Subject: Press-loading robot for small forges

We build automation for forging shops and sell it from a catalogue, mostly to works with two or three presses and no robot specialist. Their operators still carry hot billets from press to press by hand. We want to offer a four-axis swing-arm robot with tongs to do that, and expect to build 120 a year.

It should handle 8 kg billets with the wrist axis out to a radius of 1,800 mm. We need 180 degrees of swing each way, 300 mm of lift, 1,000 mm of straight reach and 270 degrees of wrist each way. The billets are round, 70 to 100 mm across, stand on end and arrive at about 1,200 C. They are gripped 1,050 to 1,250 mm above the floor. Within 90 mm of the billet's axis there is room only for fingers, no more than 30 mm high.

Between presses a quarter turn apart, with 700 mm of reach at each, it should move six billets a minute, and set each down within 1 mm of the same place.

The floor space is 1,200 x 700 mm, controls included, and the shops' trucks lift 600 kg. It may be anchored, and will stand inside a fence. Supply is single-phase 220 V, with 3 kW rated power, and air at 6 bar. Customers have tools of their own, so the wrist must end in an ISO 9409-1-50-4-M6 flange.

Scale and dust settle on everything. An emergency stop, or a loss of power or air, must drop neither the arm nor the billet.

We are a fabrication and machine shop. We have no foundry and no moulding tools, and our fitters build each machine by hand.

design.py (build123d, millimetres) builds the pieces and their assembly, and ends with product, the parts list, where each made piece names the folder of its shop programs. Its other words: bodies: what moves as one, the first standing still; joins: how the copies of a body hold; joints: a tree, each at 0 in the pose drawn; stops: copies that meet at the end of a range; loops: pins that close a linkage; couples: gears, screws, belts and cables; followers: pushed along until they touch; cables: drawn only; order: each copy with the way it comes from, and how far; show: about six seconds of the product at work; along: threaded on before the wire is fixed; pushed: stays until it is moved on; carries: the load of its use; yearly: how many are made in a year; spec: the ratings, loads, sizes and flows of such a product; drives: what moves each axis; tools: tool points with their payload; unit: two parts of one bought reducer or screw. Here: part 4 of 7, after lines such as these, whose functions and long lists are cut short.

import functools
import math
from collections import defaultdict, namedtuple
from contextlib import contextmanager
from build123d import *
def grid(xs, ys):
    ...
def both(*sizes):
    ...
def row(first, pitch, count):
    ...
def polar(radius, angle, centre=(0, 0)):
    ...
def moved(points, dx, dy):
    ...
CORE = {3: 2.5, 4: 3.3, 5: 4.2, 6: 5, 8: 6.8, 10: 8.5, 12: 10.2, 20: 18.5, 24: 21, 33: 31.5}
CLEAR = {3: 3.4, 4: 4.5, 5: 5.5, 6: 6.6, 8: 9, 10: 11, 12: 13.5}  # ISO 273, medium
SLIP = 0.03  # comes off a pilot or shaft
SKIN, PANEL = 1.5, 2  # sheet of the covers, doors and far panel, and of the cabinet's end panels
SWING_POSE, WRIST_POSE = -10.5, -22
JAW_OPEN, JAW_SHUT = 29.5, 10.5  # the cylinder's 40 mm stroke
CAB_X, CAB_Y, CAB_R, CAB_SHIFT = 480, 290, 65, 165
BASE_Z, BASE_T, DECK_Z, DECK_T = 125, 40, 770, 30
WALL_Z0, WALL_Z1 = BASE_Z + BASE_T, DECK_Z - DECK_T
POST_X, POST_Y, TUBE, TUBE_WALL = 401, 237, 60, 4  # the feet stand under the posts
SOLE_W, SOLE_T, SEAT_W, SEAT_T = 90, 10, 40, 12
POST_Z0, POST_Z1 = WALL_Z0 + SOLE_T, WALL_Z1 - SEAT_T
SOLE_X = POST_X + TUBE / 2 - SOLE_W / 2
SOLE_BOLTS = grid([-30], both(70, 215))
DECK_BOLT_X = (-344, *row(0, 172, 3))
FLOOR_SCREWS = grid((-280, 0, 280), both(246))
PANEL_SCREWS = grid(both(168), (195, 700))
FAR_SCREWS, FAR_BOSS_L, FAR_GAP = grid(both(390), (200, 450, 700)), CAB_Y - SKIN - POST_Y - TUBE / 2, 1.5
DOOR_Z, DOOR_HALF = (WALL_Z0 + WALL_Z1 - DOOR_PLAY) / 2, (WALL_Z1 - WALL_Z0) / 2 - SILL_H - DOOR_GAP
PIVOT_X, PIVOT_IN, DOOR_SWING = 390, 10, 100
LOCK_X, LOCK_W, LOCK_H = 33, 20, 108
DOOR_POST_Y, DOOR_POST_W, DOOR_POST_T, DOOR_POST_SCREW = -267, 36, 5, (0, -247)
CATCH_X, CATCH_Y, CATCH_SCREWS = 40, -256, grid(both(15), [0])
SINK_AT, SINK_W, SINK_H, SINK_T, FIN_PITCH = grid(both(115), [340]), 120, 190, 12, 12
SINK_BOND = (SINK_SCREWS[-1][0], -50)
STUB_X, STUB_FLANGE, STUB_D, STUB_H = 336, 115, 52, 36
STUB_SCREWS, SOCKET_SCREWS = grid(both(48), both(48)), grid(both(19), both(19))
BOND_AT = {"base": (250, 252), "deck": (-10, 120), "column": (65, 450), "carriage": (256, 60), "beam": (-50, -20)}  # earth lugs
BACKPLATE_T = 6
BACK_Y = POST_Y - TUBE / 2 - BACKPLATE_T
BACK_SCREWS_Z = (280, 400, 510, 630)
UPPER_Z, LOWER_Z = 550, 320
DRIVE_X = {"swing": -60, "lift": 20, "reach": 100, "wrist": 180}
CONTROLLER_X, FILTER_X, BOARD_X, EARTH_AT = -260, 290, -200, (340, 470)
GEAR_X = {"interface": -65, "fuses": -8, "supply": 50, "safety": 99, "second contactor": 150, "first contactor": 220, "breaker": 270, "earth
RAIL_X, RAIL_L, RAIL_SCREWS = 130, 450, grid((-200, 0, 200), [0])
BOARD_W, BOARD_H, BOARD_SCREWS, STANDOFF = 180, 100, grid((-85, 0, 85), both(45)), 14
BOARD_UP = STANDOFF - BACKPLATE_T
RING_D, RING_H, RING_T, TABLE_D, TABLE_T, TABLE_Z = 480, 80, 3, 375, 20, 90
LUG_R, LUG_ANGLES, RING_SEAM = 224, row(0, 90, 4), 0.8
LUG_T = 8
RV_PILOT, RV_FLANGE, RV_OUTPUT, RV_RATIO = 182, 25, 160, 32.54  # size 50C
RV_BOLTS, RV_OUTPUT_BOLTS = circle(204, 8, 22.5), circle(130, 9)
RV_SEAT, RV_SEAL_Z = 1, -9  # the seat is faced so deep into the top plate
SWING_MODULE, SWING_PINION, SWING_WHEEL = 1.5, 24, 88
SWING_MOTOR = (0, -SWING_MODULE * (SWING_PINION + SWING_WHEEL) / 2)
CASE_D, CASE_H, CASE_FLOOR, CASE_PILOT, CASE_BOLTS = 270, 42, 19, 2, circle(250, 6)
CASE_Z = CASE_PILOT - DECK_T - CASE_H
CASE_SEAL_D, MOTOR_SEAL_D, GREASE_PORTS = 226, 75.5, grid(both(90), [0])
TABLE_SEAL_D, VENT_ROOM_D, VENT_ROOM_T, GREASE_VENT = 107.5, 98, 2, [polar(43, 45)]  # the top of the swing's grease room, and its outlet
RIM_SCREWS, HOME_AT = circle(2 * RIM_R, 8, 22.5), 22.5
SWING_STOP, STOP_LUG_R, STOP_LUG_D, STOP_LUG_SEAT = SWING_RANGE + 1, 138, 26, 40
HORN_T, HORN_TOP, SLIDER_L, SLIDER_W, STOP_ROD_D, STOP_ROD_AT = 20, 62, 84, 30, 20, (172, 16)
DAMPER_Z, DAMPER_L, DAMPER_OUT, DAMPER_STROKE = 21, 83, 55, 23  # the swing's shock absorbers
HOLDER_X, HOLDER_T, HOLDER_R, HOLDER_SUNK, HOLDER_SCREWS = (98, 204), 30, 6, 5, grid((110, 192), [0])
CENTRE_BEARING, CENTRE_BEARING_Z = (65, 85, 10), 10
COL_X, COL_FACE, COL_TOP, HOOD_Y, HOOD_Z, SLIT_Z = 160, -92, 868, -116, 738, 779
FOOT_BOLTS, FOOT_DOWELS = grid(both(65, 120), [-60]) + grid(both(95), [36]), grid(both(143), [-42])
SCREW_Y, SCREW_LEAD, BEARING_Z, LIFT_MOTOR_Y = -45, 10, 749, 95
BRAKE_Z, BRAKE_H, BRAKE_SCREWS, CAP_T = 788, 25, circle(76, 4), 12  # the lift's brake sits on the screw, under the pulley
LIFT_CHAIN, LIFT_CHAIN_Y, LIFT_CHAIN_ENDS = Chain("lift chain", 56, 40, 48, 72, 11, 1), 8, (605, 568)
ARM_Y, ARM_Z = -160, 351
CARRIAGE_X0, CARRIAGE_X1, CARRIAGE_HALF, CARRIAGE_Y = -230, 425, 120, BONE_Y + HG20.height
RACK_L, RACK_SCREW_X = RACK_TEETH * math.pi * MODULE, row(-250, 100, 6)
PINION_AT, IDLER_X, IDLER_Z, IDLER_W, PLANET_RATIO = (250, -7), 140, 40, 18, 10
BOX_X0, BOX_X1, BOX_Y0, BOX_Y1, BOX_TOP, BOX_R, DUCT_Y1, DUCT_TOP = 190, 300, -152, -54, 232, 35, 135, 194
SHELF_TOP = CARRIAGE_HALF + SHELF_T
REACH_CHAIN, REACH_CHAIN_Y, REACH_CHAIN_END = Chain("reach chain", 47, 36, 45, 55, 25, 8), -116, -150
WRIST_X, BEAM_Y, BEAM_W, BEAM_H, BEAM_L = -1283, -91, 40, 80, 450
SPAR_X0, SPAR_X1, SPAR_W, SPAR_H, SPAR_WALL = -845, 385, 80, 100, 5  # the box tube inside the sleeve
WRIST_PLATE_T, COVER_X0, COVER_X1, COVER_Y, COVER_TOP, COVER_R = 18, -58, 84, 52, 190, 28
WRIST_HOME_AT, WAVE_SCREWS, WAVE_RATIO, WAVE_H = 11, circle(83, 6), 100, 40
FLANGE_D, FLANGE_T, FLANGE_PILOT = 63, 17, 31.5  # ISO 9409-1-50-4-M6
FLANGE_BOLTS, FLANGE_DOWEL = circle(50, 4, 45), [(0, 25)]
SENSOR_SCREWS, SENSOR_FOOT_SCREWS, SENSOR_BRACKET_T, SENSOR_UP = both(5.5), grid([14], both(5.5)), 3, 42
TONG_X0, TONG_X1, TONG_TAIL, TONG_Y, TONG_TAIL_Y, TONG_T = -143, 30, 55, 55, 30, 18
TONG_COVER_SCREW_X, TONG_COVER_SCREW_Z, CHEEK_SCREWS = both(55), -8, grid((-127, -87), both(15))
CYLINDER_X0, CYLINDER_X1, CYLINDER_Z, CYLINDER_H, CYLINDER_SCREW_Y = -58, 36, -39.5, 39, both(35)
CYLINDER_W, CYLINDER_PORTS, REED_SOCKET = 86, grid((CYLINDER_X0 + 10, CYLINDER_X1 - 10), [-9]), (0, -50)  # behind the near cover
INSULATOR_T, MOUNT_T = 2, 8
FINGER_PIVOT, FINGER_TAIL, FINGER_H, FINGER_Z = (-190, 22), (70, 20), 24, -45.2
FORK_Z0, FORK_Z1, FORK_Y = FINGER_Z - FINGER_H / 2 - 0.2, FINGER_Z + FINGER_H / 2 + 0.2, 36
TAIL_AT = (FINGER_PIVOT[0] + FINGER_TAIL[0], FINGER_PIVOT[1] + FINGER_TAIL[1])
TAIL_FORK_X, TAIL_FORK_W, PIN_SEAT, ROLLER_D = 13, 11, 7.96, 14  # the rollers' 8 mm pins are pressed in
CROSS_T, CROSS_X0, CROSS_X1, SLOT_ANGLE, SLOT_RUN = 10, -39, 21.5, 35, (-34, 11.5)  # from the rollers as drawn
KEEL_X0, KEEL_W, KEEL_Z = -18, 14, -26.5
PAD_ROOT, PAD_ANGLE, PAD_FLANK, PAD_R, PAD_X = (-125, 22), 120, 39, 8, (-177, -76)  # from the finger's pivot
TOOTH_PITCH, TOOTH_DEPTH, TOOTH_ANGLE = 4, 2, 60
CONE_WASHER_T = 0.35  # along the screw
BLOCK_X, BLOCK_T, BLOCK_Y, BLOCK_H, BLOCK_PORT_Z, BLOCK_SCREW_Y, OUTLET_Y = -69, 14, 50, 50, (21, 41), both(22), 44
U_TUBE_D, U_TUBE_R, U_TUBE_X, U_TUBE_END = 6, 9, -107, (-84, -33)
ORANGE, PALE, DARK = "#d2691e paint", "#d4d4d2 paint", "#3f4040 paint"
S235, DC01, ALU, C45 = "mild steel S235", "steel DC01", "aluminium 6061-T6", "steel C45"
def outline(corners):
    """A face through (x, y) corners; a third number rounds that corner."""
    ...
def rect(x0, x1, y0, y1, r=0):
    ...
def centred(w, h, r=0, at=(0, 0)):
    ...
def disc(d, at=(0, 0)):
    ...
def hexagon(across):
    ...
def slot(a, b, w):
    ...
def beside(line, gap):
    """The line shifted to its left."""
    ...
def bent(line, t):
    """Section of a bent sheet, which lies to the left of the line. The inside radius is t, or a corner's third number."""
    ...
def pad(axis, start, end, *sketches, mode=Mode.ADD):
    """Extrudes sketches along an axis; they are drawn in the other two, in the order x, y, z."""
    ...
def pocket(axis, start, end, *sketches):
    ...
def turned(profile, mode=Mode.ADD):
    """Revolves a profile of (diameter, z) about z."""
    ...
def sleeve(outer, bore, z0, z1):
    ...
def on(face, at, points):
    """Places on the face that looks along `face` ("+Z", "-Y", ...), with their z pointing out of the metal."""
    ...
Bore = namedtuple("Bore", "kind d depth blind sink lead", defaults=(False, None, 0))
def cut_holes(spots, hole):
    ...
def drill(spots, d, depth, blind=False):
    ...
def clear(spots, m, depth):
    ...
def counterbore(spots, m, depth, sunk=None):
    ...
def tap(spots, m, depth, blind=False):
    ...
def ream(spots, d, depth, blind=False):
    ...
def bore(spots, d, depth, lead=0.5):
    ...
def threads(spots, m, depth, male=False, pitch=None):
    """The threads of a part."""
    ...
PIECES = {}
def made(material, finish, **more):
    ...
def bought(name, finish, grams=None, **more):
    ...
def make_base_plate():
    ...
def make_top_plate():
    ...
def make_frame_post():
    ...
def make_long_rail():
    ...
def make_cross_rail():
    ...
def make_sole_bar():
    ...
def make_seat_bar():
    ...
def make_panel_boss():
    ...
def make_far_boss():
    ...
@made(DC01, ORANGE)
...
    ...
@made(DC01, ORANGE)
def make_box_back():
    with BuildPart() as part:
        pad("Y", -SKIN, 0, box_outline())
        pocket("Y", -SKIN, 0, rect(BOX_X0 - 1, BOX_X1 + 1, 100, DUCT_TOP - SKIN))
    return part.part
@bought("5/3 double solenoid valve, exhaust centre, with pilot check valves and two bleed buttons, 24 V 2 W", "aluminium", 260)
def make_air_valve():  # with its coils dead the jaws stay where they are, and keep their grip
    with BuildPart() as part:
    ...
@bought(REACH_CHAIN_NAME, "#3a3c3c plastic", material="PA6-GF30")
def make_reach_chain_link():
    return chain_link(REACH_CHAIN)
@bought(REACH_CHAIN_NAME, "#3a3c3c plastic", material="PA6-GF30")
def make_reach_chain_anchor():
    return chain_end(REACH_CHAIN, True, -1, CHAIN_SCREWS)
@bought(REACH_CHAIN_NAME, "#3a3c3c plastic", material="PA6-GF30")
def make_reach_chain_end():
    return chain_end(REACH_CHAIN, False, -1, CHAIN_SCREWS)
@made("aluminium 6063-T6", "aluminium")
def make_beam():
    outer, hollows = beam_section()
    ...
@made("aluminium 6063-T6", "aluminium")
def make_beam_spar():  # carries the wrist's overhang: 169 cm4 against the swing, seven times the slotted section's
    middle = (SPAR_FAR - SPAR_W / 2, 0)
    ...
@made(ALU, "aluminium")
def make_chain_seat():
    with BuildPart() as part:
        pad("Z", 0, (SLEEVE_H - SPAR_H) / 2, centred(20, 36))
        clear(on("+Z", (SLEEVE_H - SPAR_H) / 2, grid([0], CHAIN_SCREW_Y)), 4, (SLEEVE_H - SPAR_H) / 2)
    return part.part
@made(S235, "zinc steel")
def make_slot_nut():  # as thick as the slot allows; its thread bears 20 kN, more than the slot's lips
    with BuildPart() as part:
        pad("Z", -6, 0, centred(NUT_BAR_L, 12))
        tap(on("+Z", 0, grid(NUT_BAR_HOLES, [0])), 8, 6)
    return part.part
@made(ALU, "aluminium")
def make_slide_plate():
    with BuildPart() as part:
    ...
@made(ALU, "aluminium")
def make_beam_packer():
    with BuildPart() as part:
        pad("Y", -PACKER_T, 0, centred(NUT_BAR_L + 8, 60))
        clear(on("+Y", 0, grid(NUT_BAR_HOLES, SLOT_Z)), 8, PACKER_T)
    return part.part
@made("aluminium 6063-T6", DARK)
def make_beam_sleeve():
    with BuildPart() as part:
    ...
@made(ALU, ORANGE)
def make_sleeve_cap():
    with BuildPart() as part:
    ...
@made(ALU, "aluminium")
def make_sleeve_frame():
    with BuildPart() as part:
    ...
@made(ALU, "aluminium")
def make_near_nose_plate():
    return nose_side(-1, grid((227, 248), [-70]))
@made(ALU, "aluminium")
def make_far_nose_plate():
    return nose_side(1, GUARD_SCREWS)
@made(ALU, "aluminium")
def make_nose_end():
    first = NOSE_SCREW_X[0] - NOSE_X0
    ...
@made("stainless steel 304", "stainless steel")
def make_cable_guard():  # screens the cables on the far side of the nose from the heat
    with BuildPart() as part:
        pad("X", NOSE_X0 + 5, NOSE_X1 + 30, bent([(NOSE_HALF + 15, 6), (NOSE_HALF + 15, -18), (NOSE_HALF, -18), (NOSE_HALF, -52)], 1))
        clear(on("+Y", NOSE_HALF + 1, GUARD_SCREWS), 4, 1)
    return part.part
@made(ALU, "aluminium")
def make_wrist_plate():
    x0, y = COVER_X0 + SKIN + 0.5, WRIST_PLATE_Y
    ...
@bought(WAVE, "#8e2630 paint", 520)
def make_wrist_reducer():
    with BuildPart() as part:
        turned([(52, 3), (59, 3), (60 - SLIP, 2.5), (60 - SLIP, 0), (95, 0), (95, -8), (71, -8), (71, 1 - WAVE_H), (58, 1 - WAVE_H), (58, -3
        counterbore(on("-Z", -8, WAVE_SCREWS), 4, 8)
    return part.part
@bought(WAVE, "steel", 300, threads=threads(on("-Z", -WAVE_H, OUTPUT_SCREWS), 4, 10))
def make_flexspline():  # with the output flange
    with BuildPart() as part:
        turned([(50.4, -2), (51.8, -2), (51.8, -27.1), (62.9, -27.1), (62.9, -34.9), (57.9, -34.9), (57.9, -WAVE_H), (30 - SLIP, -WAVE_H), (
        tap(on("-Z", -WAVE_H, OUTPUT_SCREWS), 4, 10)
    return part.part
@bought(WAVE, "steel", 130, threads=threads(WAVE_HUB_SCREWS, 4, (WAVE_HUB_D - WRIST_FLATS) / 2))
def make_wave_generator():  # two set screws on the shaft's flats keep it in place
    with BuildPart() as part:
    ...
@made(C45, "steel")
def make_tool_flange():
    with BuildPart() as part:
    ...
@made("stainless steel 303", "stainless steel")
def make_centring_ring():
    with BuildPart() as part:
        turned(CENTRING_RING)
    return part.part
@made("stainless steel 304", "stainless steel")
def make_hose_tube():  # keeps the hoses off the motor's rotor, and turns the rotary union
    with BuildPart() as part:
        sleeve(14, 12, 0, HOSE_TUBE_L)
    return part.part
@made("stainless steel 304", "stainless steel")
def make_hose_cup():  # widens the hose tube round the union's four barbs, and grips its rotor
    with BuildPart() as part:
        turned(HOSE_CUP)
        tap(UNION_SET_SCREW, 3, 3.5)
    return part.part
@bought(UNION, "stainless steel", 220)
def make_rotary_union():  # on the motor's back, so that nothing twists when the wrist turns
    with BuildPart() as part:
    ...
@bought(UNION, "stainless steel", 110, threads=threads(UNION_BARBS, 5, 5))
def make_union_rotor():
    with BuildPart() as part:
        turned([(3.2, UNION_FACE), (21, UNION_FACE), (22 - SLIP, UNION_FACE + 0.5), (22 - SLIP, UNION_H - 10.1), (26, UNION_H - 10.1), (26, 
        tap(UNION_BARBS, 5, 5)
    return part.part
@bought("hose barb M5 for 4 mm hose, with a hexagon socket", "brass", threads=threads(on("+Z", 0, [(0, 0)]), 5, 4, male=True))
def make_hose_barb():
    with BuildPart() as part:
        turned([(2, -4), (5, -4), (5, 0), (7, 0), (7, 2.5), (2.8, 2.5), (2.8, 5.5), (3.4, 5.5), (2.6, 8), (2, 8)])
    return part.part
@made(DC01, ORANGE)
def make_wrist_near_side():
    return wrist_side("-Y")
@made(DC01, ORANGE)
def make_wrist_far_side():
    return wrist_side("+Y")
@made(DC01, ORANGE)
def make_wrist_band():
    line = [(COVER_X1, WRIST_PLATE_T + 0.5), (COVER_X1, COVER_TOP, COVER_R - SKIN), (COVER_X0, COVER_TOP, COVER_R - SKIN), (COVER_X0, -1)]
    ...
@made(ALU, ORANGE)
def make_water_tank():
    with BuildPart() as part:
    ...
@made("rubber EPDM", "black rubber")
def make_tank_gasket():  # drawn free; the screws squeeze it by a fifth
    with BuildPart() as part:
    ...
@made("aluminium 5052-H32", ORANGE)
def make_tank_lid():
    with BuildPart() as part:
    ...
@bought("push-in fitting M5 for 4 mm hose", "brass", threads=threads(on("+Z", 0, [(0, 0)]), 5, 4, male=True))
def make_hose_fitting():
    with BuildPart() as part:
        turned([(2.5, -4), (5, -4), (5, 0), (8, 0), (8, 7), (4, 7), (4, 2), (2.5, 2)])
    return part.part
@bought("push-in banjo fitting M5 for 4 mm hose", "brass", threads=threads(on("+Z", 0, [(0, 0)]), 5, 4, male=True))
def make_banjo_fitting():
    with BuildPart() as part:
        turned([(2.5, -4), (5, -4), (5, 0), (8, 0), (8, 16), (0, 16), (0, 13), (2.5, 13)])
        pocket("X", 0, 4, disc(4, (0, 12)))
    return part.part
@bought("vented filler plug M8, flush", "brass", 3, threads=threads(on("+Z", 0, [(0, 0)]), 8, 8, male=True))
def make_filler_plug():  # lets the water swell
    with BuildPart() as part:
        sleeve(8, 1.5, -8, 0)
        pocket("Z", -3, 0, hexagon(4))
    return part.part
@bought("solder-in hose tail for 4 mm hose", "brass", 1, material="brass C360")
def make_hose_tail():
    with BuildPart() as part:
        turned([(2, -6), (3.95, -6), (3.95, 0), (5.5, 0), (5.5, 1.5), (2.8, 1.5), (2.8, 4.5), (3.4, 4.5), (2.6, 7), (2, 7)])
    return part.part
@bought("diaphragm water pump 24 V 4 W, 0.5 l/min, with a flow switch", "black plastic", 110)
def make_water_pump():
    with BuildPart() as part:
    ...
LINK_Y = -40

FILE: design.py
@made("stainless steel 303", "stainless steel")
def make_stop_block():
    """Water enters low, rises through the link and leaves high, for the U-tube."""
    low, high = BLOCK_PORT_Z
    with BuildPart() as part:
        pad("X", -BLOCK_T / 2, BLOCK_T / 2, rect(-BLOCK_Y, BLOCK_Y, 0, BLOCK_H))
        for z, reach in ((low, BLOCK_Y + 2), (high, BLOCK_Y + OUTLET_Y + 1)):
            drill(on("-Y", -BLOCK_Y, [(0, z)]), CORE[8], reach, blind=True)
            tap(on("-Y", -BLOCK_Y, [(0, z)]), 8, 8)
        for y, reach in ((0, low), (LINK_Y, high)):
            drill(on("-Z", 0, [(0, y)]), CORE[5], reach, blind=True)
            tap(on("-Z", 0, [(0, y)]), 5, 7)
        drill(on("-Z", 0, [(0, OUTLET_Y)]), 4.2, high, blind=True)
        drill(on("-Z", 0, [(0, OUTLET_Y)]), U_TUBE_D + 0.1, 9, blind=True)
        tap(on("-Z", 0, grid([0], BLOCK_SCREW_Y)), 5, 10, blind=True)
    return part.part


U_TUBE_Z = U_TUBE_D / 2 - TONG_T  # flush in the tong plate's groove, on the gripper's frame
U_TUBE_LINE = [(BLOCK_X, OUTLET_Y, 8), (BLOCK_X, OUTLET_Y, U_TUBE_Z), (U_TUBE_X, OUTLET_Y, U_TUBE_Z), (U_TUBE_X, U_TUBE_END[1], U_TUBE_Z), (*U_TUBE_END, U_TUBE_Z)]
RETURN_LINE = [(-54, U_TUBE_END[1]), (-38, -4)]  # the hose goes on in the same groove


@made("copper", "copper")
def make_cooling_tube():
    with BuildPart() as part:
        with BuildLine() as path:
            FilletPolyline(*U_TUBE_LINE, radius=U_TUBE_R)
        with BuildSketch(Plane(U_TUBE_LINE[0])):
            Circle(U_TUBE_D / 2)
            Circle(U_TUBE_D / 2 - 1, mode=Mode.SUBTRACT)
        sweep(path=path.line)
    return part.part


# ================================================================ tongs
MOUNT_X = CYLINDER_X0 - INSULATOR_T - MOUNT_T
TONG_MIDDLE = (TONG_X0 + TONG_X1) / 2


@made(ALU, "aluminium")
def make_tong_plate():
    """Stays on the tool flange. The gripper hangs under it as one unit, by four screws from above; its hoses and lead plug in at the side afterwards."""
    half = U_TUBE_D / 2 + 0.1
    line = [(BLOCK_X - 6, OUTLET_Y), *(p[:2] for p in U_TUBE_LINE[2:4]), *RETURN_LINE, (-22, RETURN_LINE[-1][1])]
    groove = [(*p, r - half) for p, r in zip(beside(line, -half), (0, U_TUBE_R, U_TUBE_R, 15, 15, 0))]
    with BuildPart() as part:
        pad("Z", -TONG_T, 0, outline([(TONG_X0, -TONG_Y, 1), (TONG_X1, -TONG_Y, 2), (TONG_TAIL, -TONG_TAIL_Y, 3), (TONG_TAIL, TONG_TAIL_Y, 3), (TONG_X1, TONG_Y, 2), (TONG_X0, TONG_Y, 1)]))
        pocket("Z", -TONG_T, -7, slot((BLOCK_X, 0), (0, 0), 17), slot((0, 0), (0, -16), 17))  # hose ways
        pocket("Z", -TONG_T, U_TUBE_D - TONG_T, slot((0, 0), (0, -TONG_Y), 17))  # passes under the cover's screw
        pocket("Z", -TONG_T, -7, rect(BLOCK_X - 12, BLOCK_X + 7, OUTLET_Y - 5, OUTLET_Y + 5, 3.5))
        pocket("Z", -TONG_T, U_TUBE_D - TONG_T, bent(groove, 2 * half))
        bore(on("+Z", 0, [(0, 0)]), FLANGE_PILOT, 3)
        bore(on("-Z", -TONG_T, [(0, 0)]), 22, TONG_T, lead=0)
        ream(on("+Z", 0, FLANGE_DOWEL), 6.03, 8, blind=True)
        drill(on("+Z", 0, grid([BLOCK_X], (0, OUTLET_Y))), 9, 7)
        counterbore(on("-Z", -TONG_T, FLANGE_BOLTS), 6, TONG_T)
        counterbore(on("-Z", -TONG_T, grid([BLOCK_X], BLOCK_SCREW_Y)), 5, TONG_T, sunk=6)
        counterbore(on("+Z", 0, CHEEK_SCREWS), 5, TONG_T, sunk=7)
        cover = grid([TONG_MIDDLE + x for x in TONG_COVER_SCREW_X], [TONG_COVER_SCREW_Z])
        tap(on("-Y", -TONG_Y, cover) + on("+Y", TONG_Y, cover), 4, 8, blind=True)
        tap([Plane(((TONG_X1 + TONG_TAIL) / 2, side * (TONG_Y + TONG_TAIL_Y) / 2, -TONG_T / 2), z_dir=(1, side, 0)).location for side in (-1, 1)], 5, 8, blind=True)  # spare fixing holes
    return part.part


CYLINDER_SCREWS = grid(CYLINDER_SCREW_Y, [0])


@bought("mica board 2 mm, 500 C, die-cut to order", "#b9a98a plastic", 12)
def make_insulator():  # between the gripper's frame and the cylinder
    with BuildPart() as part:
        pad("X", CYLINDER_X0 - INSULATOR_T, CYLINDER_X0, centred(CYLINDER_W, 28, 3))
        drill(on("+X", CYLINDER_X0, [(0, 0)]), 18, INSULATOR_T)
        clear(on("+X", CYLINDER_X0, CYLINDER_SCREWS), 6, INSULATOR_T)
    return part.part


CYLINDER = "flat air cylinder, 50 mm equivalent bore, 40 stroke, double acting, ports M5, FKM seals, two reed switches 24 V on an M8 socket"
PISTON_X, ROD_END = (-29.5, -15.5), TAIL_AT[0] + CROSS_X1
AIR_PORTS = on("-Y", -CYLINDER_W / 2, CYLINDER_PORTS)


@bought(CYLINDER, "aluminium", 680, threads=threads(on("-X", CYLINDER_X0, CYLINDER_SCREWS), 6, 13) + threads(AIR_PORTS, 5, 5))
def make_air_cylinder():
    with BuildPart() as part:
        pad("X", CYLINDER_X0, CYLINDER_X1, centred(CYLINDER_W, CYLINDER_H, 3))
        pad("Z", -6, 6, centred(12, 14, at=REED_SOCKET))
        pocket("Z", 0, 6, disc(8, REED_SOCKET))
        tap(AIR_PORTS, 5, 5)
        drill(AIR_PORTS, 2.5, 25)
        pocket("X", CYLINDER_PORTS[0][0], CYLINDER_PORTS[1][0], disc(2, (22 - CYLINDER_W / 2, CYLINDER_PORTS[0][1])))
        pocket("X", PISTON_X[0] - JAW_SHUT, PISTON_X[1] + JAW_OPEN, centred(57, 35, 6))
        pocket("X", CYLINDER_X0, PISTON_X[0], disc(16.1))
        tap(on("-X", CYLINDER_X0, CYLINDER_SCREWS), 6, 13)
    return part.part


@bought(CYLINDER, "chrome", 200, threads=threads(on("-X", ROD_END, [(0, 0)]), 6, 14))
def make_piston():
    with BuildPart() as part:
        pad("X", *PISTON_X, centred(56.9, 34.9, 6))
        pad("X", ROD_END, PISTON_X[0], disc(16))
        tap(on("-X", ROD_END, [(0, 0)]), 6, 14)
    return part.part


@made("alloy steel 42CrMo4", "blackened steel")
def make_crosshead():
    """Two slanted slots spread the fingers' tails, with nearly the same force at every opening; the keel runs in the frame"""
    slots = [[polar(run, side * SLOT_ANGLE, (0, side * TAIL_AT[1])) for run in SLOT_RUN] for side in (-1, 1)]
    half = [(CROSS_X1, 61, 8), (5, 61, 12), (CROSS_X0, 30, 12)]
    with BuildPart() as part:
        pad("Z", -CROSS_T / 2, CROSS_T / 2, outline(half + [(x, -y, r) for x, y, r in half[::-1]]))
        pad("Z", CROSS_T / 2, KEEL_Z - FINGER_Z, outline([(KEEL_X0, -KEEL_W / 2), (CROSS_X1, -KEEL_W / 2, 2.5), (CROSS_X1, KEEL_W / 2, 2.5), (KEEL_X0, KEEL_W / 2)]))
        pocket("Z", -CROSS_T / 2, CROSS_T / 2, *(slot(*ends, ROLLER_D + 0.1) for ends in slots))
        pocket("Z", 0, CROSS_T / 2, rect(CROSS_X0 - 10, KEEL_X0, -8.5, 8.5, 3.2))  # for the rod's screw
        clear(on("+X", CROSS_X1, [(0, CYLINDER_Z - FINGER_Z)]), 6, CROSS_X1 - KEEL_X0)
    return part.part


ROLLER_L = TAIL_FORK_W - 0.4
ROLLER = [(8.08, 0), (ROLLER_D - 0.6, 0), (ROLLER_D, 0.3), (ROLLER_D, ROLLER_L - 0.3), (ROLLER_D - 0.6, ROLLER_L), (8.08, ROLLER_L)]


@made("case-hardening steel 16MnCr5", "steel")
def make_tail_roller():
    with BuildPart() as part:
        turned(ROLLER)
    return part.part


FINGER_OUTSIDE, FINGER_INSIDE = [(-188, 32), (-125, 42), (-25, 12), (0, 13)], [(-188, 18), (-125, 27), (-25, -6)]
PAD_SCREW_L, PAD_SCREW_AT, FINGER_HOLES = 25, ((0, 18), (1, 48)), ((1, 90), (2, 9))  # the run of the outside, and how far along it


def finger_spots(holes):
    line = [Vector(*p) for p in FINGER_OUTSIDE]
    ways = [(b - a).normalized() for a, b in zip(line, line[1:])]
    return [Plane(line[run] + ways[run] * along, ways[run], (-ways[run].Y, ways[run].X, 0)).location for run, along in holes]


def pad_screws():
    """Each screw's seat on the finger's outside, and the finger's thickness under it."""
    for spot, a, b in zip(finger_spots(PAD_SCREW_AT), FINGER_INSIDE, FINGER_INSIDE[1:]):
        square = Vector(a[1] - b[1], b[0] - a[0])
        yield spot, (spot.position - Vector(*a)).dot(square) / Plane(spot).z_dir.dot(square)


@made("alloy steel 42CrMo4", "blackened steel")
def make_finger():
    """About its pivot; the near finger is the same one, upside down."""
    (tip, knee, root, hip), (lip, hollow, throat), (x, y) = FINGER_OUTSIDE, FINGER_INSIDE, FINGER_TAIL
    with BuildPart() as part:
        pad("Z", -FINGER_H / 2, FINGER_H / 2, outline([(*tip, 1), (*lip, 1), (*hollow, PAD_R), (*throat, 20), (0, -14, 20), (18, -9, 15), (x + 13, y - 7, 8), (x + 6, y + 13, 8), (15, 13.5, 30), hip, (*root, 10), (*knee, 4)]))
        pocket("Y", -20, 40, rect(TAIL_FORK_X, x + 30, -TAIL_FORK_W / 2, TAIL_FORK_W / 2, TAIL_FORK_W / 2))
        ream(on("+Z", FINGER_H / 2, [(0, 0)]), 16, FINGER_H)
        ream(on("+Z", FINGER_H / 2, [FINGER_TAIL]), PIN_SEAT, FINGER_H)
        tap(finger_spots(FINGER_HOLES), 6, 6, blind=True)
        for spot, through in pad_screws():
            cut_holes([spot], Bore("drill", CLEAR[5], round(through + 1), lead=2.85 + CONE_WASHER_T))  # ISO 10642, on a lock washer
    return part.part


def pad_vee(flank):
    return [polar(flank, -90 - PAD_ANGLE / 2, PAD_ROOT), PAD_ROOT, polar(flank, -90 + PAD_ANGLE / 2, PAD_ROOT)]


TOOTH_Z = row(0.5 - FINGER_H / 2, TOOTH_PITCH, FINGER_H // TOOTH_PITCH)


@made("tool steel H13", "blackened steel")
def make_jaw_pad():
    """The wearing part; it runs uncooled, at up to 400 C, so it is of hot-work steel, hardened through and tempered at 600 C.
    Its teeth lie level, so a billet slides into the vee but not down out of it."""
    (lip, hollow, throat), (front, root, rear) = FINGER_INSIDE, pad_vee(PAD_FLANK)
    back = lambda a, b, x: (x, a[1] + (b[1] - a[1]) * (x - a[0]) / (b[0] - a[0]), 1)
    with BuildPart() as part:
        pad("Z", -FINGER_H / 2, FINGER_H / 2, outline([back(lip, hollow, PAD_X[0]), (PAD_X[0], 9, 1), (*front, 1), (*root, PAD_R), (*rear, 1), (PAD_X[1] - 2, rear[1], 1), back(hollow, throat, PAD_X[1]), (*hollow, PAD_R)]))
        for z in TOOTH_Z:
            with BuildLine() as path:
                FilletPolyline(*((*p, z) for p in pad_vee(PAD_FLANK + 15)), radius=PAD_R)
            with BuildSketch(Plane(path.line @ 0, Vector(0, 0, 1).cross(path.line % 0), path.line % 0)):
                Polygon((-0.2, 0), (TOOTH_DEPTH, 0), (-0.2, (TOOTH_DEPTH + 0.2) * math.tan(math.radians(TOOTH_ANGLE))), align=None)
            sweep(path=path.line, mode=Mode.SUBTRACT)
        for spot, through in pad_screws():
            tap([spot * Pos(0, 0, 0.2 - through)], 5, round(PAD_SCREW_L - through + 7))
    return part.part


FINGER_BUSH = [(12.14, 0.4), (12.9, 0), (15.2, 0), (16.05, 0.8), (16.05, FINGER_H - 0.8), (15.2, FINGER_H), (12.9, FINGER_H), (12.14, FINGER_H - 0.4)]
PIVOT_L = FORK_Z1 - FORK_Z0 + 4
PIVOT_SLEEVE = [(6.6, 0), (11.2, 0), (12 - SLIP, 0.4), (12 - SLIP, PIVOT_L - 0.4), (11.2, PIVOT_L), (6.6, PIVOT_L)]
PIVOTS = grid([FINGER_PIVOT[0]], both(FINGER_PIVOT[1]))


@made("phosphor bronze", "bronze")
def make_finger_bush():
    with BuildPart() as part:
        turned(FINGER_BUSH)
    return part.part


@made("case-hardening steel 16MnCr5", "steel")
def make_pivot_sleeve():
    with BuildPart() as part:
        turned(PIVOT_SLEEVE)
    return part.part


@made(C45, "#c9cbd8 paint")
def make_upper_cheek():
    """The gripper's frame: it carries the pivots, guides the crosshead, and takes the cylinder's thrust on its rear wall."""
    wall = MOUNT_X + MOUNT_T
    half = [(wall, 44, 1), (MOUNT_X, 44, 1), (MOUNT_X, 21, 8.5), (-140, 21, 8.5), (-160, FORK_Y, 8), (-208, FORK_Y, 4)]
    with BuildPart() as part:
        pad("Z", CYLINDER_Z - 13, -TONG_T, outline(half + [(x, -y, r) for x, y, r in half[::-1]]))
        pocket("Z", CYLINDER_Z - 13, FORK_Z1, rect(-210, MOUNT_X, -50, 50))
        pocket("Y", -FORK_Y, FORK_Y, rect(-210, -170, -24.5, 0))
        pocket("Z", FORK_Z1, KEEL_Z + 0.5, rect(TAIL_AT[0] + KEEL_X0 - JAW_SHUT - 4, MOUNT_X, -KEEL_W / 2 - 0.05, KEEL_W / 2 + 0.05, 3.2))
        bore(on("-Z", FORK_Z1, PIVOTS), 12, 2, lead=0.3)
        tap(on("-Z", FORK_Z1 + 2, PIVOTS), 6, -24.5 - FORK_Z1 - 2)
        tap(on("+Z", -TONG_T, CHEEK_SCREWS), 5, -TONG_T - FORK_Z1)
        drill(on("+X", wall, [(0, CYLINDER_Z)]), 17, MOUNT_T + 3)
        cut_holes(on("-X", MOUNT_X, moved(CYLINDER_SCREWS, 0, CYLINDER_Z)), Bore("drill", CLEAR[6], MOUNT_T, lead=3.45))  # ISO 10642
    return part.part

@made(C45, "#c9cbd8 paint")
def make_lower_cheek():
    with BuildPart() as part:
        pad("Z", -7.5, 0, rect(-205, -150, -FORK_Y, FORK_Y, 4))
        bore(on("+Z", 0, PIVOTS), 12, 2, lead=0.3)
        cut_holes(on("-Z", -7.5, PIVOTS), Bore("drill", CLEAR[6], 5.5, lead=3.45))  # ISO 10642
    return part.part


@made(DC01, ORANGE)
def make_tong_cover():
    half, low = (TONG_X1 - TONG_X0) / 2, CYLINDER_Z - CYLINDER_H / 2 - 1
    with BuildPart() as part:
        pad("X", -half, half, bent([(TONG_Y, 0), (TONG_Y, -TONG_T - 1), (68.5, -TONG_T - 7), (68.5, low), (50, low)], SKIN))
        clear(on("+Y", TONG_Y + SKIN, grid(TONG_COVER_SCREW_X, [TONG_COVER_SCREW_Z])), 4, SKIN)
    return part.part


# ================================================================ standard parts
HEADS = {"Cap": ("ISO4762", {3: 5.5, 4: 7, 5: 8.5, 6: 10, 8: 13, 10: 16, 12: 18}), "Button": ("ISO7380", {3: 5.7, 4: 7.6, 5: 9.5, 6: 10.5, 8: 14}),
         "Countersunk": ("ISO10642", {5: 11.2, 6: 13.44}), "Set": ("ISO4026", {})}

def standard(title, name, finish):
    def listed(make):
        make = functools.cache(make)
        make.title, PIECES[title] = title, {"bought": name, "finish": finish}
        return make

    return listed


@functools.cache
def screw(kind, m, length):
    norm, d = HEADS[kind][0], HEADS[kind][1].get(m)

    @standard(f"{kind} screw M{m}x{length}", f"{norm} M{m}x{length}", "blackened steel")
    def make():
        tip = min(0.12 * m, 0.6)
        head = {"Cap": lambda: [(m, 0), (d, 0), (d, 0.9 * m), (0.9 * d, m)], "Button": lambda: [(m, 0), (d, 0), (d, 0.08 * m), (0.9 * d, 0.22 * m), (0.68 * d, 0.44 * m), (0.42 * d, 0.55 * m)],
                "Countersunk": lambda: [(m, (m - d) / 2), (d, 0)], "Set": lambda: [(m, 0)]}[kind]()
        top = head[-1][1]
        with BuildPart() as part:
            turned([(0, -length), (m - 2 * tip, -length), (m, tip - length), *head, (0, top)])
            pocket("Z", top - (0.5 if kind == "Cap" else 0.35) * m, top, hexagon({"Cap": 0.8, "Set": 0.5}.get(kind, 0.62) * m))
        return part.part

    return make


@functools.cache
def dowel(d, length):
    @standard(f"Dowel {d}x{length}", f"ISO2338 {d}x{length}", "steel")
    def make():
        with BuildPart() as part:
            turned([(0, 0), (0.8 * d, 0), (d, d / 10), (d, length - d / 10), (0.8 * d, length), (0, length)])
        return part.part

    return make


def thin_nut(m, across):
    with BuildPart() as part:
        pad("Z", 0, m / 2, hexagon(across))
        turned([(m, 0), (across, 0), (1.16 * across, 0.093 * m), (1.16 * across, 0.407 * m), (across, m / 2), (m, m / 2)], Mode.INTERSECT)
    return part.part


@bought("ISO4035 M24", "zinc steel")
def make_foot_nut():
    return thin_nut(24, 36)


@bought("ISO4035 M12", "zinc steel")
def make_beacon_nut():
    return thin_nut(12, 18)


@bought("ISO7089 M8", "zinc steel")
def make_washer():
    with BuildPart() as part:
        sleeve(16, 8.4, 0, 1.6)
    return part.part


@bought("ISO10511 M4", "zinc steel")
def make_nylon_nut():
    with BuildPart() as part:
        pad("Z", 0, 5, hexagon(7))
        turned([(4, 0), (7, 0), (8.2, 0.45), (8.2, 2.75), (7, 3.2), (6.6, 3.2), (6.6, 4.5), (5.6, 5), (4, 5)], Mode.INTERSECT)
    return part.part


def clinch_nut(m, shank, head, height):
    """Its knurled shank bites into the sheet."""
    with BuildPart() as part:
        turned([(m, -0.9), (shank + 0.06, -0.9), (shank + 0.06, 0), (head, 0), (head, height), (m, height)])
    return part.part


@bought("CLINCH M5", "zinc steel")
def make_clinch_nut():
    return clinch_nut(5, 6.4, 8.7, 2)


@bought("CLINCH M3", "zinc steel")
def make_small_clinch_nut():
    return clinch_nut(3, 4.2, 6.3, 1.5)


@bought("earth weld stud M4x10 (ISO 13918 PT)", "copper", 1, material="mild steel S235", threads=threads(on("+Z", 10, [(0, 0)]), 4, 9.2, male=True))
def make_earth_stud():
    with BuildPart() as part:
        turned([(0, 0), (5.5, 0), (5.5, 0.8), (4, 0.8), (4, 10), (0, 10)])
    return part.part


@bought("grease nipple M8 (DIN 71412 A)", "zinc steel", 5, threads=threads(on("+Z", 0, [(0, 0)]), 8, 5.5, male=True))
def make_grease_nipple():
    with BuildPart() as part:
        turned([(0, -5.5), (8, -5.5), (8, 0), (5, 3), (4.5, 6), (6.5, 7.5), (4, 10.5), (0, 10.5)])
        pad("Z", 0, 3, hexagon(9))
    return part.part


@bought("serrated lock washer M4 (DIN 6798 A)", "zinc steel", 0.2)
def make_lock_washer():
    with BuildPart() as part:
        sleeve(8, 4.3, 0, 0.5)
    return part.part


@bought("countersunk serrated lock washer M5, stainless (DIN 6798 V)", "stainless steel", 0.2)
def make_cone_washer():  # locks a pad's screw, which runs too hot for thread locker
    with BuildPart() as part:
        turned([(d, (d - HEADS["Countersunk"][1][5]) / 2 - t) for d, t in ((5.5, 0), (10.5, 0), (10.5, CONE_WASHER_T), (5.5, CONE_WASHER_T))])
    return part.part


@bought("crimped earth ring lug M4, 4 mm2", "brass", 2)
def make_earth_lug():
    with BuildPart() as part:
        pad("Z", 0, 0.8, slot((0, 0), (0, -4), 8))
        pad("Z", 0, 4.5, rect(-2.5, 2.5, -14, -7))
        drill(on("+Z", 0.8, [(0, 0)]), 4.3, 0.8)
    return part.part


@bought(f"STANDOFF M3x{STANDOFF}", "zinc steel")
def make_standoff():
    with BuildPart() as part:
        sleeve(4.2, 3, 0, STANDOFF)
    return part.part


# ================================================================ where each copy sits, in the order of assembly
# Screws on the moving links, but for the pads', go in with thread locker, and plugs and fittings with thread sealant; neither is listed as a join
CAB = Pos(CAB_SHIFT, 0, 0)
DECK = Pos(0, 0, DECK_Z)
COL = Pos(0, 0, DECK_Z + TABLE_Z) * Rot(0, 0, SWING_POSE)
ARM = COL * Pos(0, ARM_Y, ARM_Z)
NOSE = ARM * Pos(WRIST_X, BEAM_Y, BEAM_H / 2)
LIFT_MOTOR = COL * Pos(0, LIFT_MOTOR_Y, HOUSING_Z + BRAKE_H) * Rot(0, 0, 180)
TONG = NOSE * Pos(0, 0, -WAVE_H - FLANGE_T) * Rot(0, 0, WRIST_POSE)
BACK = CAB * Plane.XZ.offset(-BACK_Y).location
FLIP = Rot(180, 0, 0)
BONDS = {"backplate": BACK * Pos(*EARTH_AT), "base": CAB * Pos(*BOND_AT["base"], WALL_Z0), "deck": CAB * on("-Z", WALL_Z1, [BOND_AT["deck"]])[0] * Rot(0, 0, 90),
         "column": COL * on("+Y", 0, [BOND_AT["column"]])[0] * Rot(0, 0, 180), "carriage": ARM * Pos(*BOND_AT["carriage"], SHELF_TOP) * Rot(0, 0, 90),
         "beam": ARM * Pos(0, BEAM_Y) * Pos(*BOND_AT["beam"], SPAR_H / 2) * Rot(0, 0, -90)}
SINKS = {f"sink {k}": CAB * spot for k, spot in enumerate(on("-X", -CAB_X, SINK_AT), 1)}
BONDS |= {name: seat * on("-Z", 0, [SINK_BOND])[0] for name, seat in SINKS.items()}
DOORS = {name: CAB * Pos(side * PIVOT_X, PIVOT_IN - CAB_Y, DOOR_Z) * Rot(0, 90 + 90 * side, 0) for name, side in (("front", -1), ("rear", 1))}
LOCK_SEAT = on("-Y", -PIVOT_IN, [(PIVOT_X - LOCK_X, 0)])[0]
UNION_FOOT = NOSE * Pos(0, 0, WRIST_PLATE_T + WRIST_SERVO.length)
SIDES = (("near", -1), ("far", 1))

places, makers, bodies, joins, studs, benches = defaultdict(list), {}, defaultdict(list), [], [], [[]]


def point(frame, x=0, y=0, z=0):
    return [round(v, 4) for v in (frame * Pos(x, y, z)).position]


def way(frame, face="+Z"):
    step = [(face[0] == "+") * 2 - 1 if axis == face[1] else 0 for axis in "XYZ"]
    return [round(v, 6) for v in (frame * Pos(*step)).position - frame.position]


def copies(make, body, *spots):
    makers[make.title] = make
    names = [f"{make.title}-{len(places[make.title]) + k + 1}" for k in range(len(spots))]
    places[make.title] += spots
    bodies[body] += names
    return names


def step(names, towards, travel, **how):
    benches[-1].append({"put": names, **({"from": towards, "travel": travel} if towards else {}), **how})
    return names


def fit(make, body, *spots, by=None, travel=60, **how):
    """Puts copies in from the way `by`, or each along its own z."""
    names, ways = copies(make, body, *spots), defaultdict(list)
    for name, spot in zip(names, spots):
        ways[tuple(by or way(spot))].append(name)
    for towards, some in ways.items():
        step(some, list(towards) if benches[-1] and not how else None, travel, **how)
    return names


def unit(spot, *parts, by=None, travel=60):
    """The fixed and the moving parts of one bought unit; a third number turns that part."""
    return step([name for make, body, *turn in parts for name in copies(make, body, spot * Rot(0, 0, sum(turn)))], (by or way(spot)) if benches[-1] else None, travel)


def reach_in(names, first, rise, side, far=300):
    """Copies that come in from the side, and then along their seat."""
    return step(names, None, 0, path=[[rise * v for v in first], [far * v for v in side]])


def bolt(body, frame, spots, m, length, sunk=0, kind="Cap", side=None):
    make, spots, rise = screw(kind, m, length), [frame * spot * Pos(0, 0, -sunk) for spot in spots], length + sunk + 2
    return reach_in(copies(make, body, *spots), way(spots[0]), rise, side) if side else fit(make, body, *spots, travel=rise)


def button(body, frame, spots, m, length, sunk=0):
    return bolt(body, frame, spots, m, length, sunk, "Button")


def sunk_bolt(body, frame, spots, m, length):
    return bolt(body, frame, spots, m, length, m + 0.5)


def nuts(body, frame, spots):
    return fit(make_nylon_nut, body, *(frame * spot for spot in spots), travel=12)


def earth_stud(body, sheet, spot):
    """Welded on before the powder coat. The lug hangs down."""
    spot *= Rot(0, 0, 180 * (way(spot, "+Y")[2] < 0))
    join("weld", sheet, fit(make_earth_stud, body, spot, travel=15))
    for make, z in ((make_lock_washer, 0.8), (make_earth_lug, 1.3), (make_nylon_nut, 2.1)):
        fit(make, body, spot * Pos(0, 0, z), travel=12)
    studs.append((body, spot))


def bond(body, name):
    """An earth lug on a tapped hole; the washer's teeth bite through the coat."""
    fit(make_lock_washer, body, BONDS[name], travel=10)
    fit(make_earth_lug, body, BONDS[name] * Pos(0, 0, 0.5), travel=10)
    button(body, BONDS[name], on("+Z", 1.3, [(0, 0)]), 4, 8)


def join(kind, some, others):
    joins.extend([a, b, kind] for a in some for b in others)


def pair(kind, some, others):
    joins.extend([a, b, kind] for a, b in zip(some, others))


@contextmanager
def aside(name, towards, travel):
    """What is put together on the bench, and then goes in as one."""
    benches.append([])
    yield
    steps = benches.pop()
    benches[-1].append({"group": name, "steps": steps})
    step(["@" + name], towards if len(benches[-1]) > 1 else None, travel)


def at(origin, x_dir, z_dir):
    return Plane(origin, x_dir, z_dir).location


def switch(make, body, spot):
    fit(make, body, spot, by=way(spot, "-X"), travel=20)
    bolt(body, spot, on("-X", -9, grid(SENSOR_SCREWS, [-26])), 3, 16, 6)


def bracket_switch(make, body, spot, duty="home"):
    with aside(f"{body} {duty} switch", way(spot), 50):
        fit(make_switch_bracket, body, spot)
        switch(make, body, spot * Pos(-9, 0, SENSOR_UP))
    bolt(body, spot, on("+Z", SENSOR_BRACKET_T, SENSOR_FOOT_SCREWS), 3, 8)


Run = namedtuple("Run", "chain frame end fixed moving")
LIFT_RUN = Run(LIFT_CHAIN, COL * at((COL_X + LIFT_CHAIN_OUT, LIFT_CHAIN_Y, LIFT_CHAIN_ENDS[0]), (0, 0, -1), (-1, 0, 0)), LIFT_CHAIN_ENDS[0] - LIFT_CHAIN_ENDS[1], "column", "carriage")
REACH_RUN = Run(REACH_CHAIN, ARM * Pos(BOX_X0, REACH_CHAIN_Y, CHAIN_LOW + REACH_CHAIN.radius), REACH_CHAIN_END - BOX_X0, "carriage", "beam")


def link_body(run, k):
    return run.fixed if k < 0 else run.moving if k == run.chain.links else f"{run.chain.name} {k + 1}"


def headings(pins):
    return [180 + math.degrees(math.atan2(abs(a[1] - b[1]), a[0] - b[0])) for a, b in zip(pins, pins[1:])]


def lay_chain(run, link, end):
    """From the anchor on, each link's cheeks are sprung over the pins of the one before."""
    pins = chain_pins(run.chain, run.end)
    spots = [run.frame * Pos(x, 0, z) for x, z in pins]
    for k, angle in enumerate(headings(pins)):
        fit(link, link_body(run, k), spots[k] * Rot(0, -angle, 0), in_place="opened")
    fit(end, run.moving, spots[-1], in_place="opened")
    return spots[-1]


UP, DOWN = [0, 0, 1], [0, 0, -1]
NEAR, FAR, AHEAD, BEHIND = (way(COL, face) for face in ("-Y", "+Y", "-X", "+X"))


def build_cabinet():
    me, corners = "cabinet", grid(both(POST_X), both(POST_Y))
    fit(make_base_plate, me, CAB * Pos(0, 0, BASE_Z))
    fit(make_floor_sheet, me, CAB * Pos(0, 0, BASE_Z), by=DOWN)
    button(me, CAB, on("-Z", BASE_Z - 1, FLOOR_SCREWS), 5, 8)
    for k, corner in enumerate(corners):
        with aside(f"foot {k + 1}", DOWN, 60):
            unit(CAB * Pos(*corner), (make_foot, me), (make_foot_stud, me))
            fit(make_foot_nut, me, CAB * Pos(*corner, BASE_Z - 12))
    soles = [CAB * Rot(0, 0, turn) * Pos(SOLE_X, 0, WALL_Z0) for turn in (0, 180)]
    with aside("frame", UP, 60):  # MIG welded in a jig
        for side, sole in zip((1, -1), soles):
            with aside(f"frame end {side}", [side, 0, 0], 100):
                bar = fit(make_sole_bar, me, sole)
                posts = fit(make_frame_post, me, *(CAB * Pos(side * POST_X, y, (POST_Z0 + POST_Z1) / 2) * Rot(0, 0, 180 * (y < 0)) for y in both(POST_Y)))
                join("weld", bar, posts)
                join("weld", posts[1:], fit(make_far_boss, me, *(CAB * s for s in on("+Y", CAB_Y - SKIN, [p for p in FAR_SCREWS if p[0] * side > 0]))))
                for z, boss_z in zip((POST_Z0 + TUBE / 2, POST_Z1 - TUBE / 2), PANEL_SCREWS):
                    cross = fit(make_cross_rail, me, CAB * at((side * POST_X, 0, z), (0, 0, side), (0, 1, 0)), by=[side, 0, 0], travel=100)
                    join("weld", cross, posts)
                    join("weld", cross, fit(make_panel_boss, me, *(CAB * s for s in on("+X" if side > 0 else "-X", side * (CAB_X - PANEL), [p for p in PANEL_SCREWS if p[1] == boss_z[1]]))))
        for k, y in enumerate(both(POST_Y)):
            long = fit(make_long_rail, me, CAB * at((0, y, POST_Z1 - TUBE / 2), (0, 1, 0), (1, 0, 0)), by=UP, travel=80)
            join("weld", long, [f"Frame post-{k + 1}", f"Frame post-{k + 3}"] + fit(make_seat_bar, me, CAB * Pos(0, y, POST_Z1)))
    for sole in soles:
        bolt(me, sole, on("+Z", SOLE_T, SOLE_BOLTS), 10, 25)
    for x in both(CATCH_X):
        fit(make_door_catch, me, CAB * Pos(x, CATCH_Y, WALL_Z0), by=[0, 1, 0])
        bolt(me, CAB, on("+Z", WALL_Z0 + 4, moved(CATCH_SCREWS, x, CATCH_Y)), 4, 12)
    fit(make_door_post, me, CAB, by=[0, 1, 0])
    bolt(me, CAB, on("+Z", WALL_Z0 + DOOR_POST_T, [DOOR_POST_SCREW]) + on("-Z", POST_Z1 - TUBE - DOOR_POST_T, [DOOR_POST_SCREW]), 5, 12)
    bond(me, "base")
    with aside("electrics", [1, 0, 0], 900):
        plate = fit(make_backplate, me, BACK)
        join("press", plate, fit(make_standoff, me, *(BACK * s for s in on("+Z", -BACKPLATE_T, moved(BOARD_SCREWS, BOARD_X, LOWER_Z))), travel=15))
    button(me, BACK, on("+Z", 0, grid(both(POST_X), BACK_SCREWS_Z)), 4, 10)
    fit(make_relay_board, me, BACK * Pos(BOARD_X, LOWER_Z, BOARD_UP))
    button(me, BACK, on("+Z", BOARD_UP + 1.6, moved(BOARD_SCREWS, BOARD_X, LOWER_Z)), 3, 6)
    for make, x in [(make_wrist_drive if axis == "wrist" else make_servo_drive, x) for axis, x in DRIVE_X.items()] + [(make_motion_controller, CONTROLLER_X), (make_mains_filter, FILTER_X)]:
        fit(make, me, BACK * Pos(x, UPPER_Z))
    top_hat = fit(make_mounting_rail, me, BACK * Pos(RAIL_X, LOWER_Z))
    button(me, BACK, on("+Z", 2, BACKPLATE_SCREWS[:-3]) + on("+Z", 1, BACKPLATE_SCREWS[-3:]), 4, 8)
    bond(me, "backplate")
    switchgear = (make_interface_relays, make_branch_fuses, make_power_supply, make_safety_relay, make_contactor, make_contactor, make_breaker, make_earth_terminals)
    for make, x in zip(switchgear, GEAR_X.values()):
        join("snap", top_hat, fit(make, me, BACK * Pos(x, LOWER_Z), travel=20))


def build_swing():
    top = CAB * Pos(0, 0, DECK_Z)
    with aside("deck", UP, 260):
        build_deck("cabinet", top)
    sunk_bolt("cabinet", top, on("+Z", 0, grid(DECK_BOLT_X, both(POST_Y))), 10, 30)


def build_deck(me, top):
    fit(make_top_plate, me, top)
    bond(me, "deck")
    with aside("swing reducer", UP, 80):
        *_, wheel = unit(DECK, (make_swing_reducer, me), (make_swing_reducer_output, "column", SWING_POSE), (make_centre_gear, "centre gear", 180 / SWING_WHEEL))
        join("press", [wheel], bearing(make_centre_bearing_inner, make_centre_bearing_outer, "centre gear", me, DECK * Pos(0, 0, CASE_Z + CENTRE_BEARING_Z), by=DOWN)[:1])
        fit(make_reducer_seal, me, DECK * Pos(0, 0, RV_SEAL_Z), in_place="opened")
    bolt(me, DECK, on("+Z", RV_FLANGE, RV_BOLTS), 10, 40)
    case = DECK * Pos(0, 0, CASE_Z)
    with aside("gear case", DOWN, 60):
        shell = fit(make_gear_case, me, case)
        fit(make_case_seal, me, case * Pos(0, 0, CASE_H - 1.15))
        fit(make_motor_seal, me, case * Pos(*SWING_MOTOR, 0.95), by=DOWN)
        join("press", shell, fit(make_lip_seal, me, case, by=DOWN))
        fit(make_grease_nipple, me, case * on("-Z", 0, GREASE_PORTS)[0], travel=10)
        bolt(me, case, on("-Z", 0, GREASE_PORTS[1:]), 8, 8, kind="Set")  # the drain
    bolt(me, case, on("-Z", 0, CASE_BOLTS), 8, 55)
    motor = case * Pos(*SWING_MOTOR)
    with aside("swing motor", DOWN, 60):
        unit(motor * Rot(0, 0, -90), (make_swing_motor, me), (make_swing_rotor, "swing rotor"))
        keyed("swing rotor", motor * Rot(0, 0, -90), SWING_SERVO.shaft, KEY_Z)
        hub("swing rotor", make_swing_pinion, motor * Pos(0, 0, 8) * Rot(0, 0, -90), SWING_GEAR)
    bolt(me, motor, on("-Z", -SWING_SERVO.flange, motor_screws(SWING_SERVO)), 6, 20)
    bracket_switch(make_proximity_switch, me, DECK * SWING_SENSOR)
    stop = DECK * END_STOP
    with aside("end stop", UP, 80):
        fit(make_stop_rod, me, stop * on("+Y", 0, [STOP_ROD_AT])[0])
        fit(make_stop_slider, "stop slider", stop, by=way(stop, "+Y"), travel=170)
        for y, outward, inward in zip(both(HOLDER_Y), ("-Y", "+Y"), ("+Y", "-Y")):
            fit(make_stop_holder, me, holder := stop * Pos(0, y), by=way(stop, outward))
            bolt(me, holder, ROD_SCREW, 6, 12, 4.025, "Set")
            seat = holder * on(inward, -math.copysign(HOLDER_T / 2, y), [(STOP_LUG_R, DAMPER_Z)])[0]
            unit(seat, (make_swing_absorber, me), (make_swing_plunger, me), by=way(stop, outward), travel=90)
            fit(make_swing_absorber_nut, me, seat * Pos(0, 0, -HOLDER_T) * FLIP)
    for y in both(HOLDER_Y):
        sunk_bolt(me, stop * Pos(0, y), on("+Z", 2 * DAMPER_Z, HOLDER_SCREWS), 10, 50)
    bracket_switch(make_side_switch, me, DECK * SWING_LIMIT, "limit")
    with aside("turntable", UP, 200):
        table = fit(make_turntable, "column", COL)
        join("press", table, fit(make_cable_tube, "column", COL, travel=TUBE_L + 5))
        join("press", table, fit(make_stop_lug, "column", COL * on("-Z", -TABLE_T, [(STOP_LUG_R, 0)])[0], travel=25))
        fit(make_turntable_seal, "column", COL * Pos(0, 0, 2.95 - TABLE_T), by=DOWN, travel=200)
        fit(make_labyrinth_ring, "column", COL * Pos(0, 0, -TABLE_T), by=DOWN, travel=200)
        sunk_bolt("column", COL, on("+Z", 0, RIM_SCREWS[1:]), 6, 20)
        sunk_bolt("column", COL, on("+Z", 0, RIM_SCREWS[:1]), 6, 30)
        fit(make_swing_dog, "column", COL * Pos(*RIM_SCREWS[0], -TABLE_T - 6), by=DOWN)
        join("press", table, fit(dowel(10, 28), "column", *(COL * s for s in on("+Z", -13, FOOT_DOWELS))))
    sunk_bolt("column", COL, on("+Z", 0, RV_OUTPUT_BOLTS), 10, 25)
    fit(make_breather_plug, "column", COL * on("+Z", 0, GREASE_VENT)[0], travel=10)  # goes in when the grease from the nipple has risen to it
    with aside("swing ring", UP, 120):  # MIG welded
        wall = fit(make_ring_wall, me, DECK)
        join("weld", wall, fit(make_ring_lug, me, *(DECK * Rot(0, 0, angle) * Pos(LUG_R, 0) for angle in LUG_ANGLES), by=DOWN))
        join("weld", wall, fit(make_ring_lid, me, DECK * Pos(0, 0, RING_H)))
    fit(screw("Cap", 6, 20), me, *(DECK * Pos(*polar(LUG_R, angle), LUG_T) for angle in LUG_ANGLES), travel=RING_H + 20)
    stub = top * Pos(STUB_X, 0)
    with aside("stub", UP, 40):
        join("weld", fit(make_stub_flange, me, stub), fit(make_stub_tube, me, stub * Pos(0, 0, 3)))
    button(me, stub, on("+Z", 3, STUB_SCREWS), 4, 10)


def keyed(body, frame, shaft, z, make=make_key):
    fit(make, body, frame * Pos(shaft / 2, 0, z), by=way(frame, "+X"), travel=10)


def hub(body, make, spot, p):
    fit(make, body, spot)
    bolt(body, spot, on("-X", -p.hub / 2, [(0, p.hub_l / 2)]), p.screw, p.screw, (p.hub - p.bore + SLIP) / 2 - p.screw, "Set")


def bearing(inner, outer, turning, still, spot, **how):
    return unit(spot, (inner, turning), (outer, still), **how)


def doubling_rack(body, side, plate_t, length):
    seat = ARM * at((IDLER_X, side * CARRIAGE_Y, IDLER_Z), (1, 0, 0), (0, -side, 0))
    fit(make_rack_shim, body, seat)
    fit(make_doubling_rack, body, seat)
    bolt(body, seat, on("-Z", -plate_t, grid(RACK_SCREW_X, [0])), 5, length, 5)
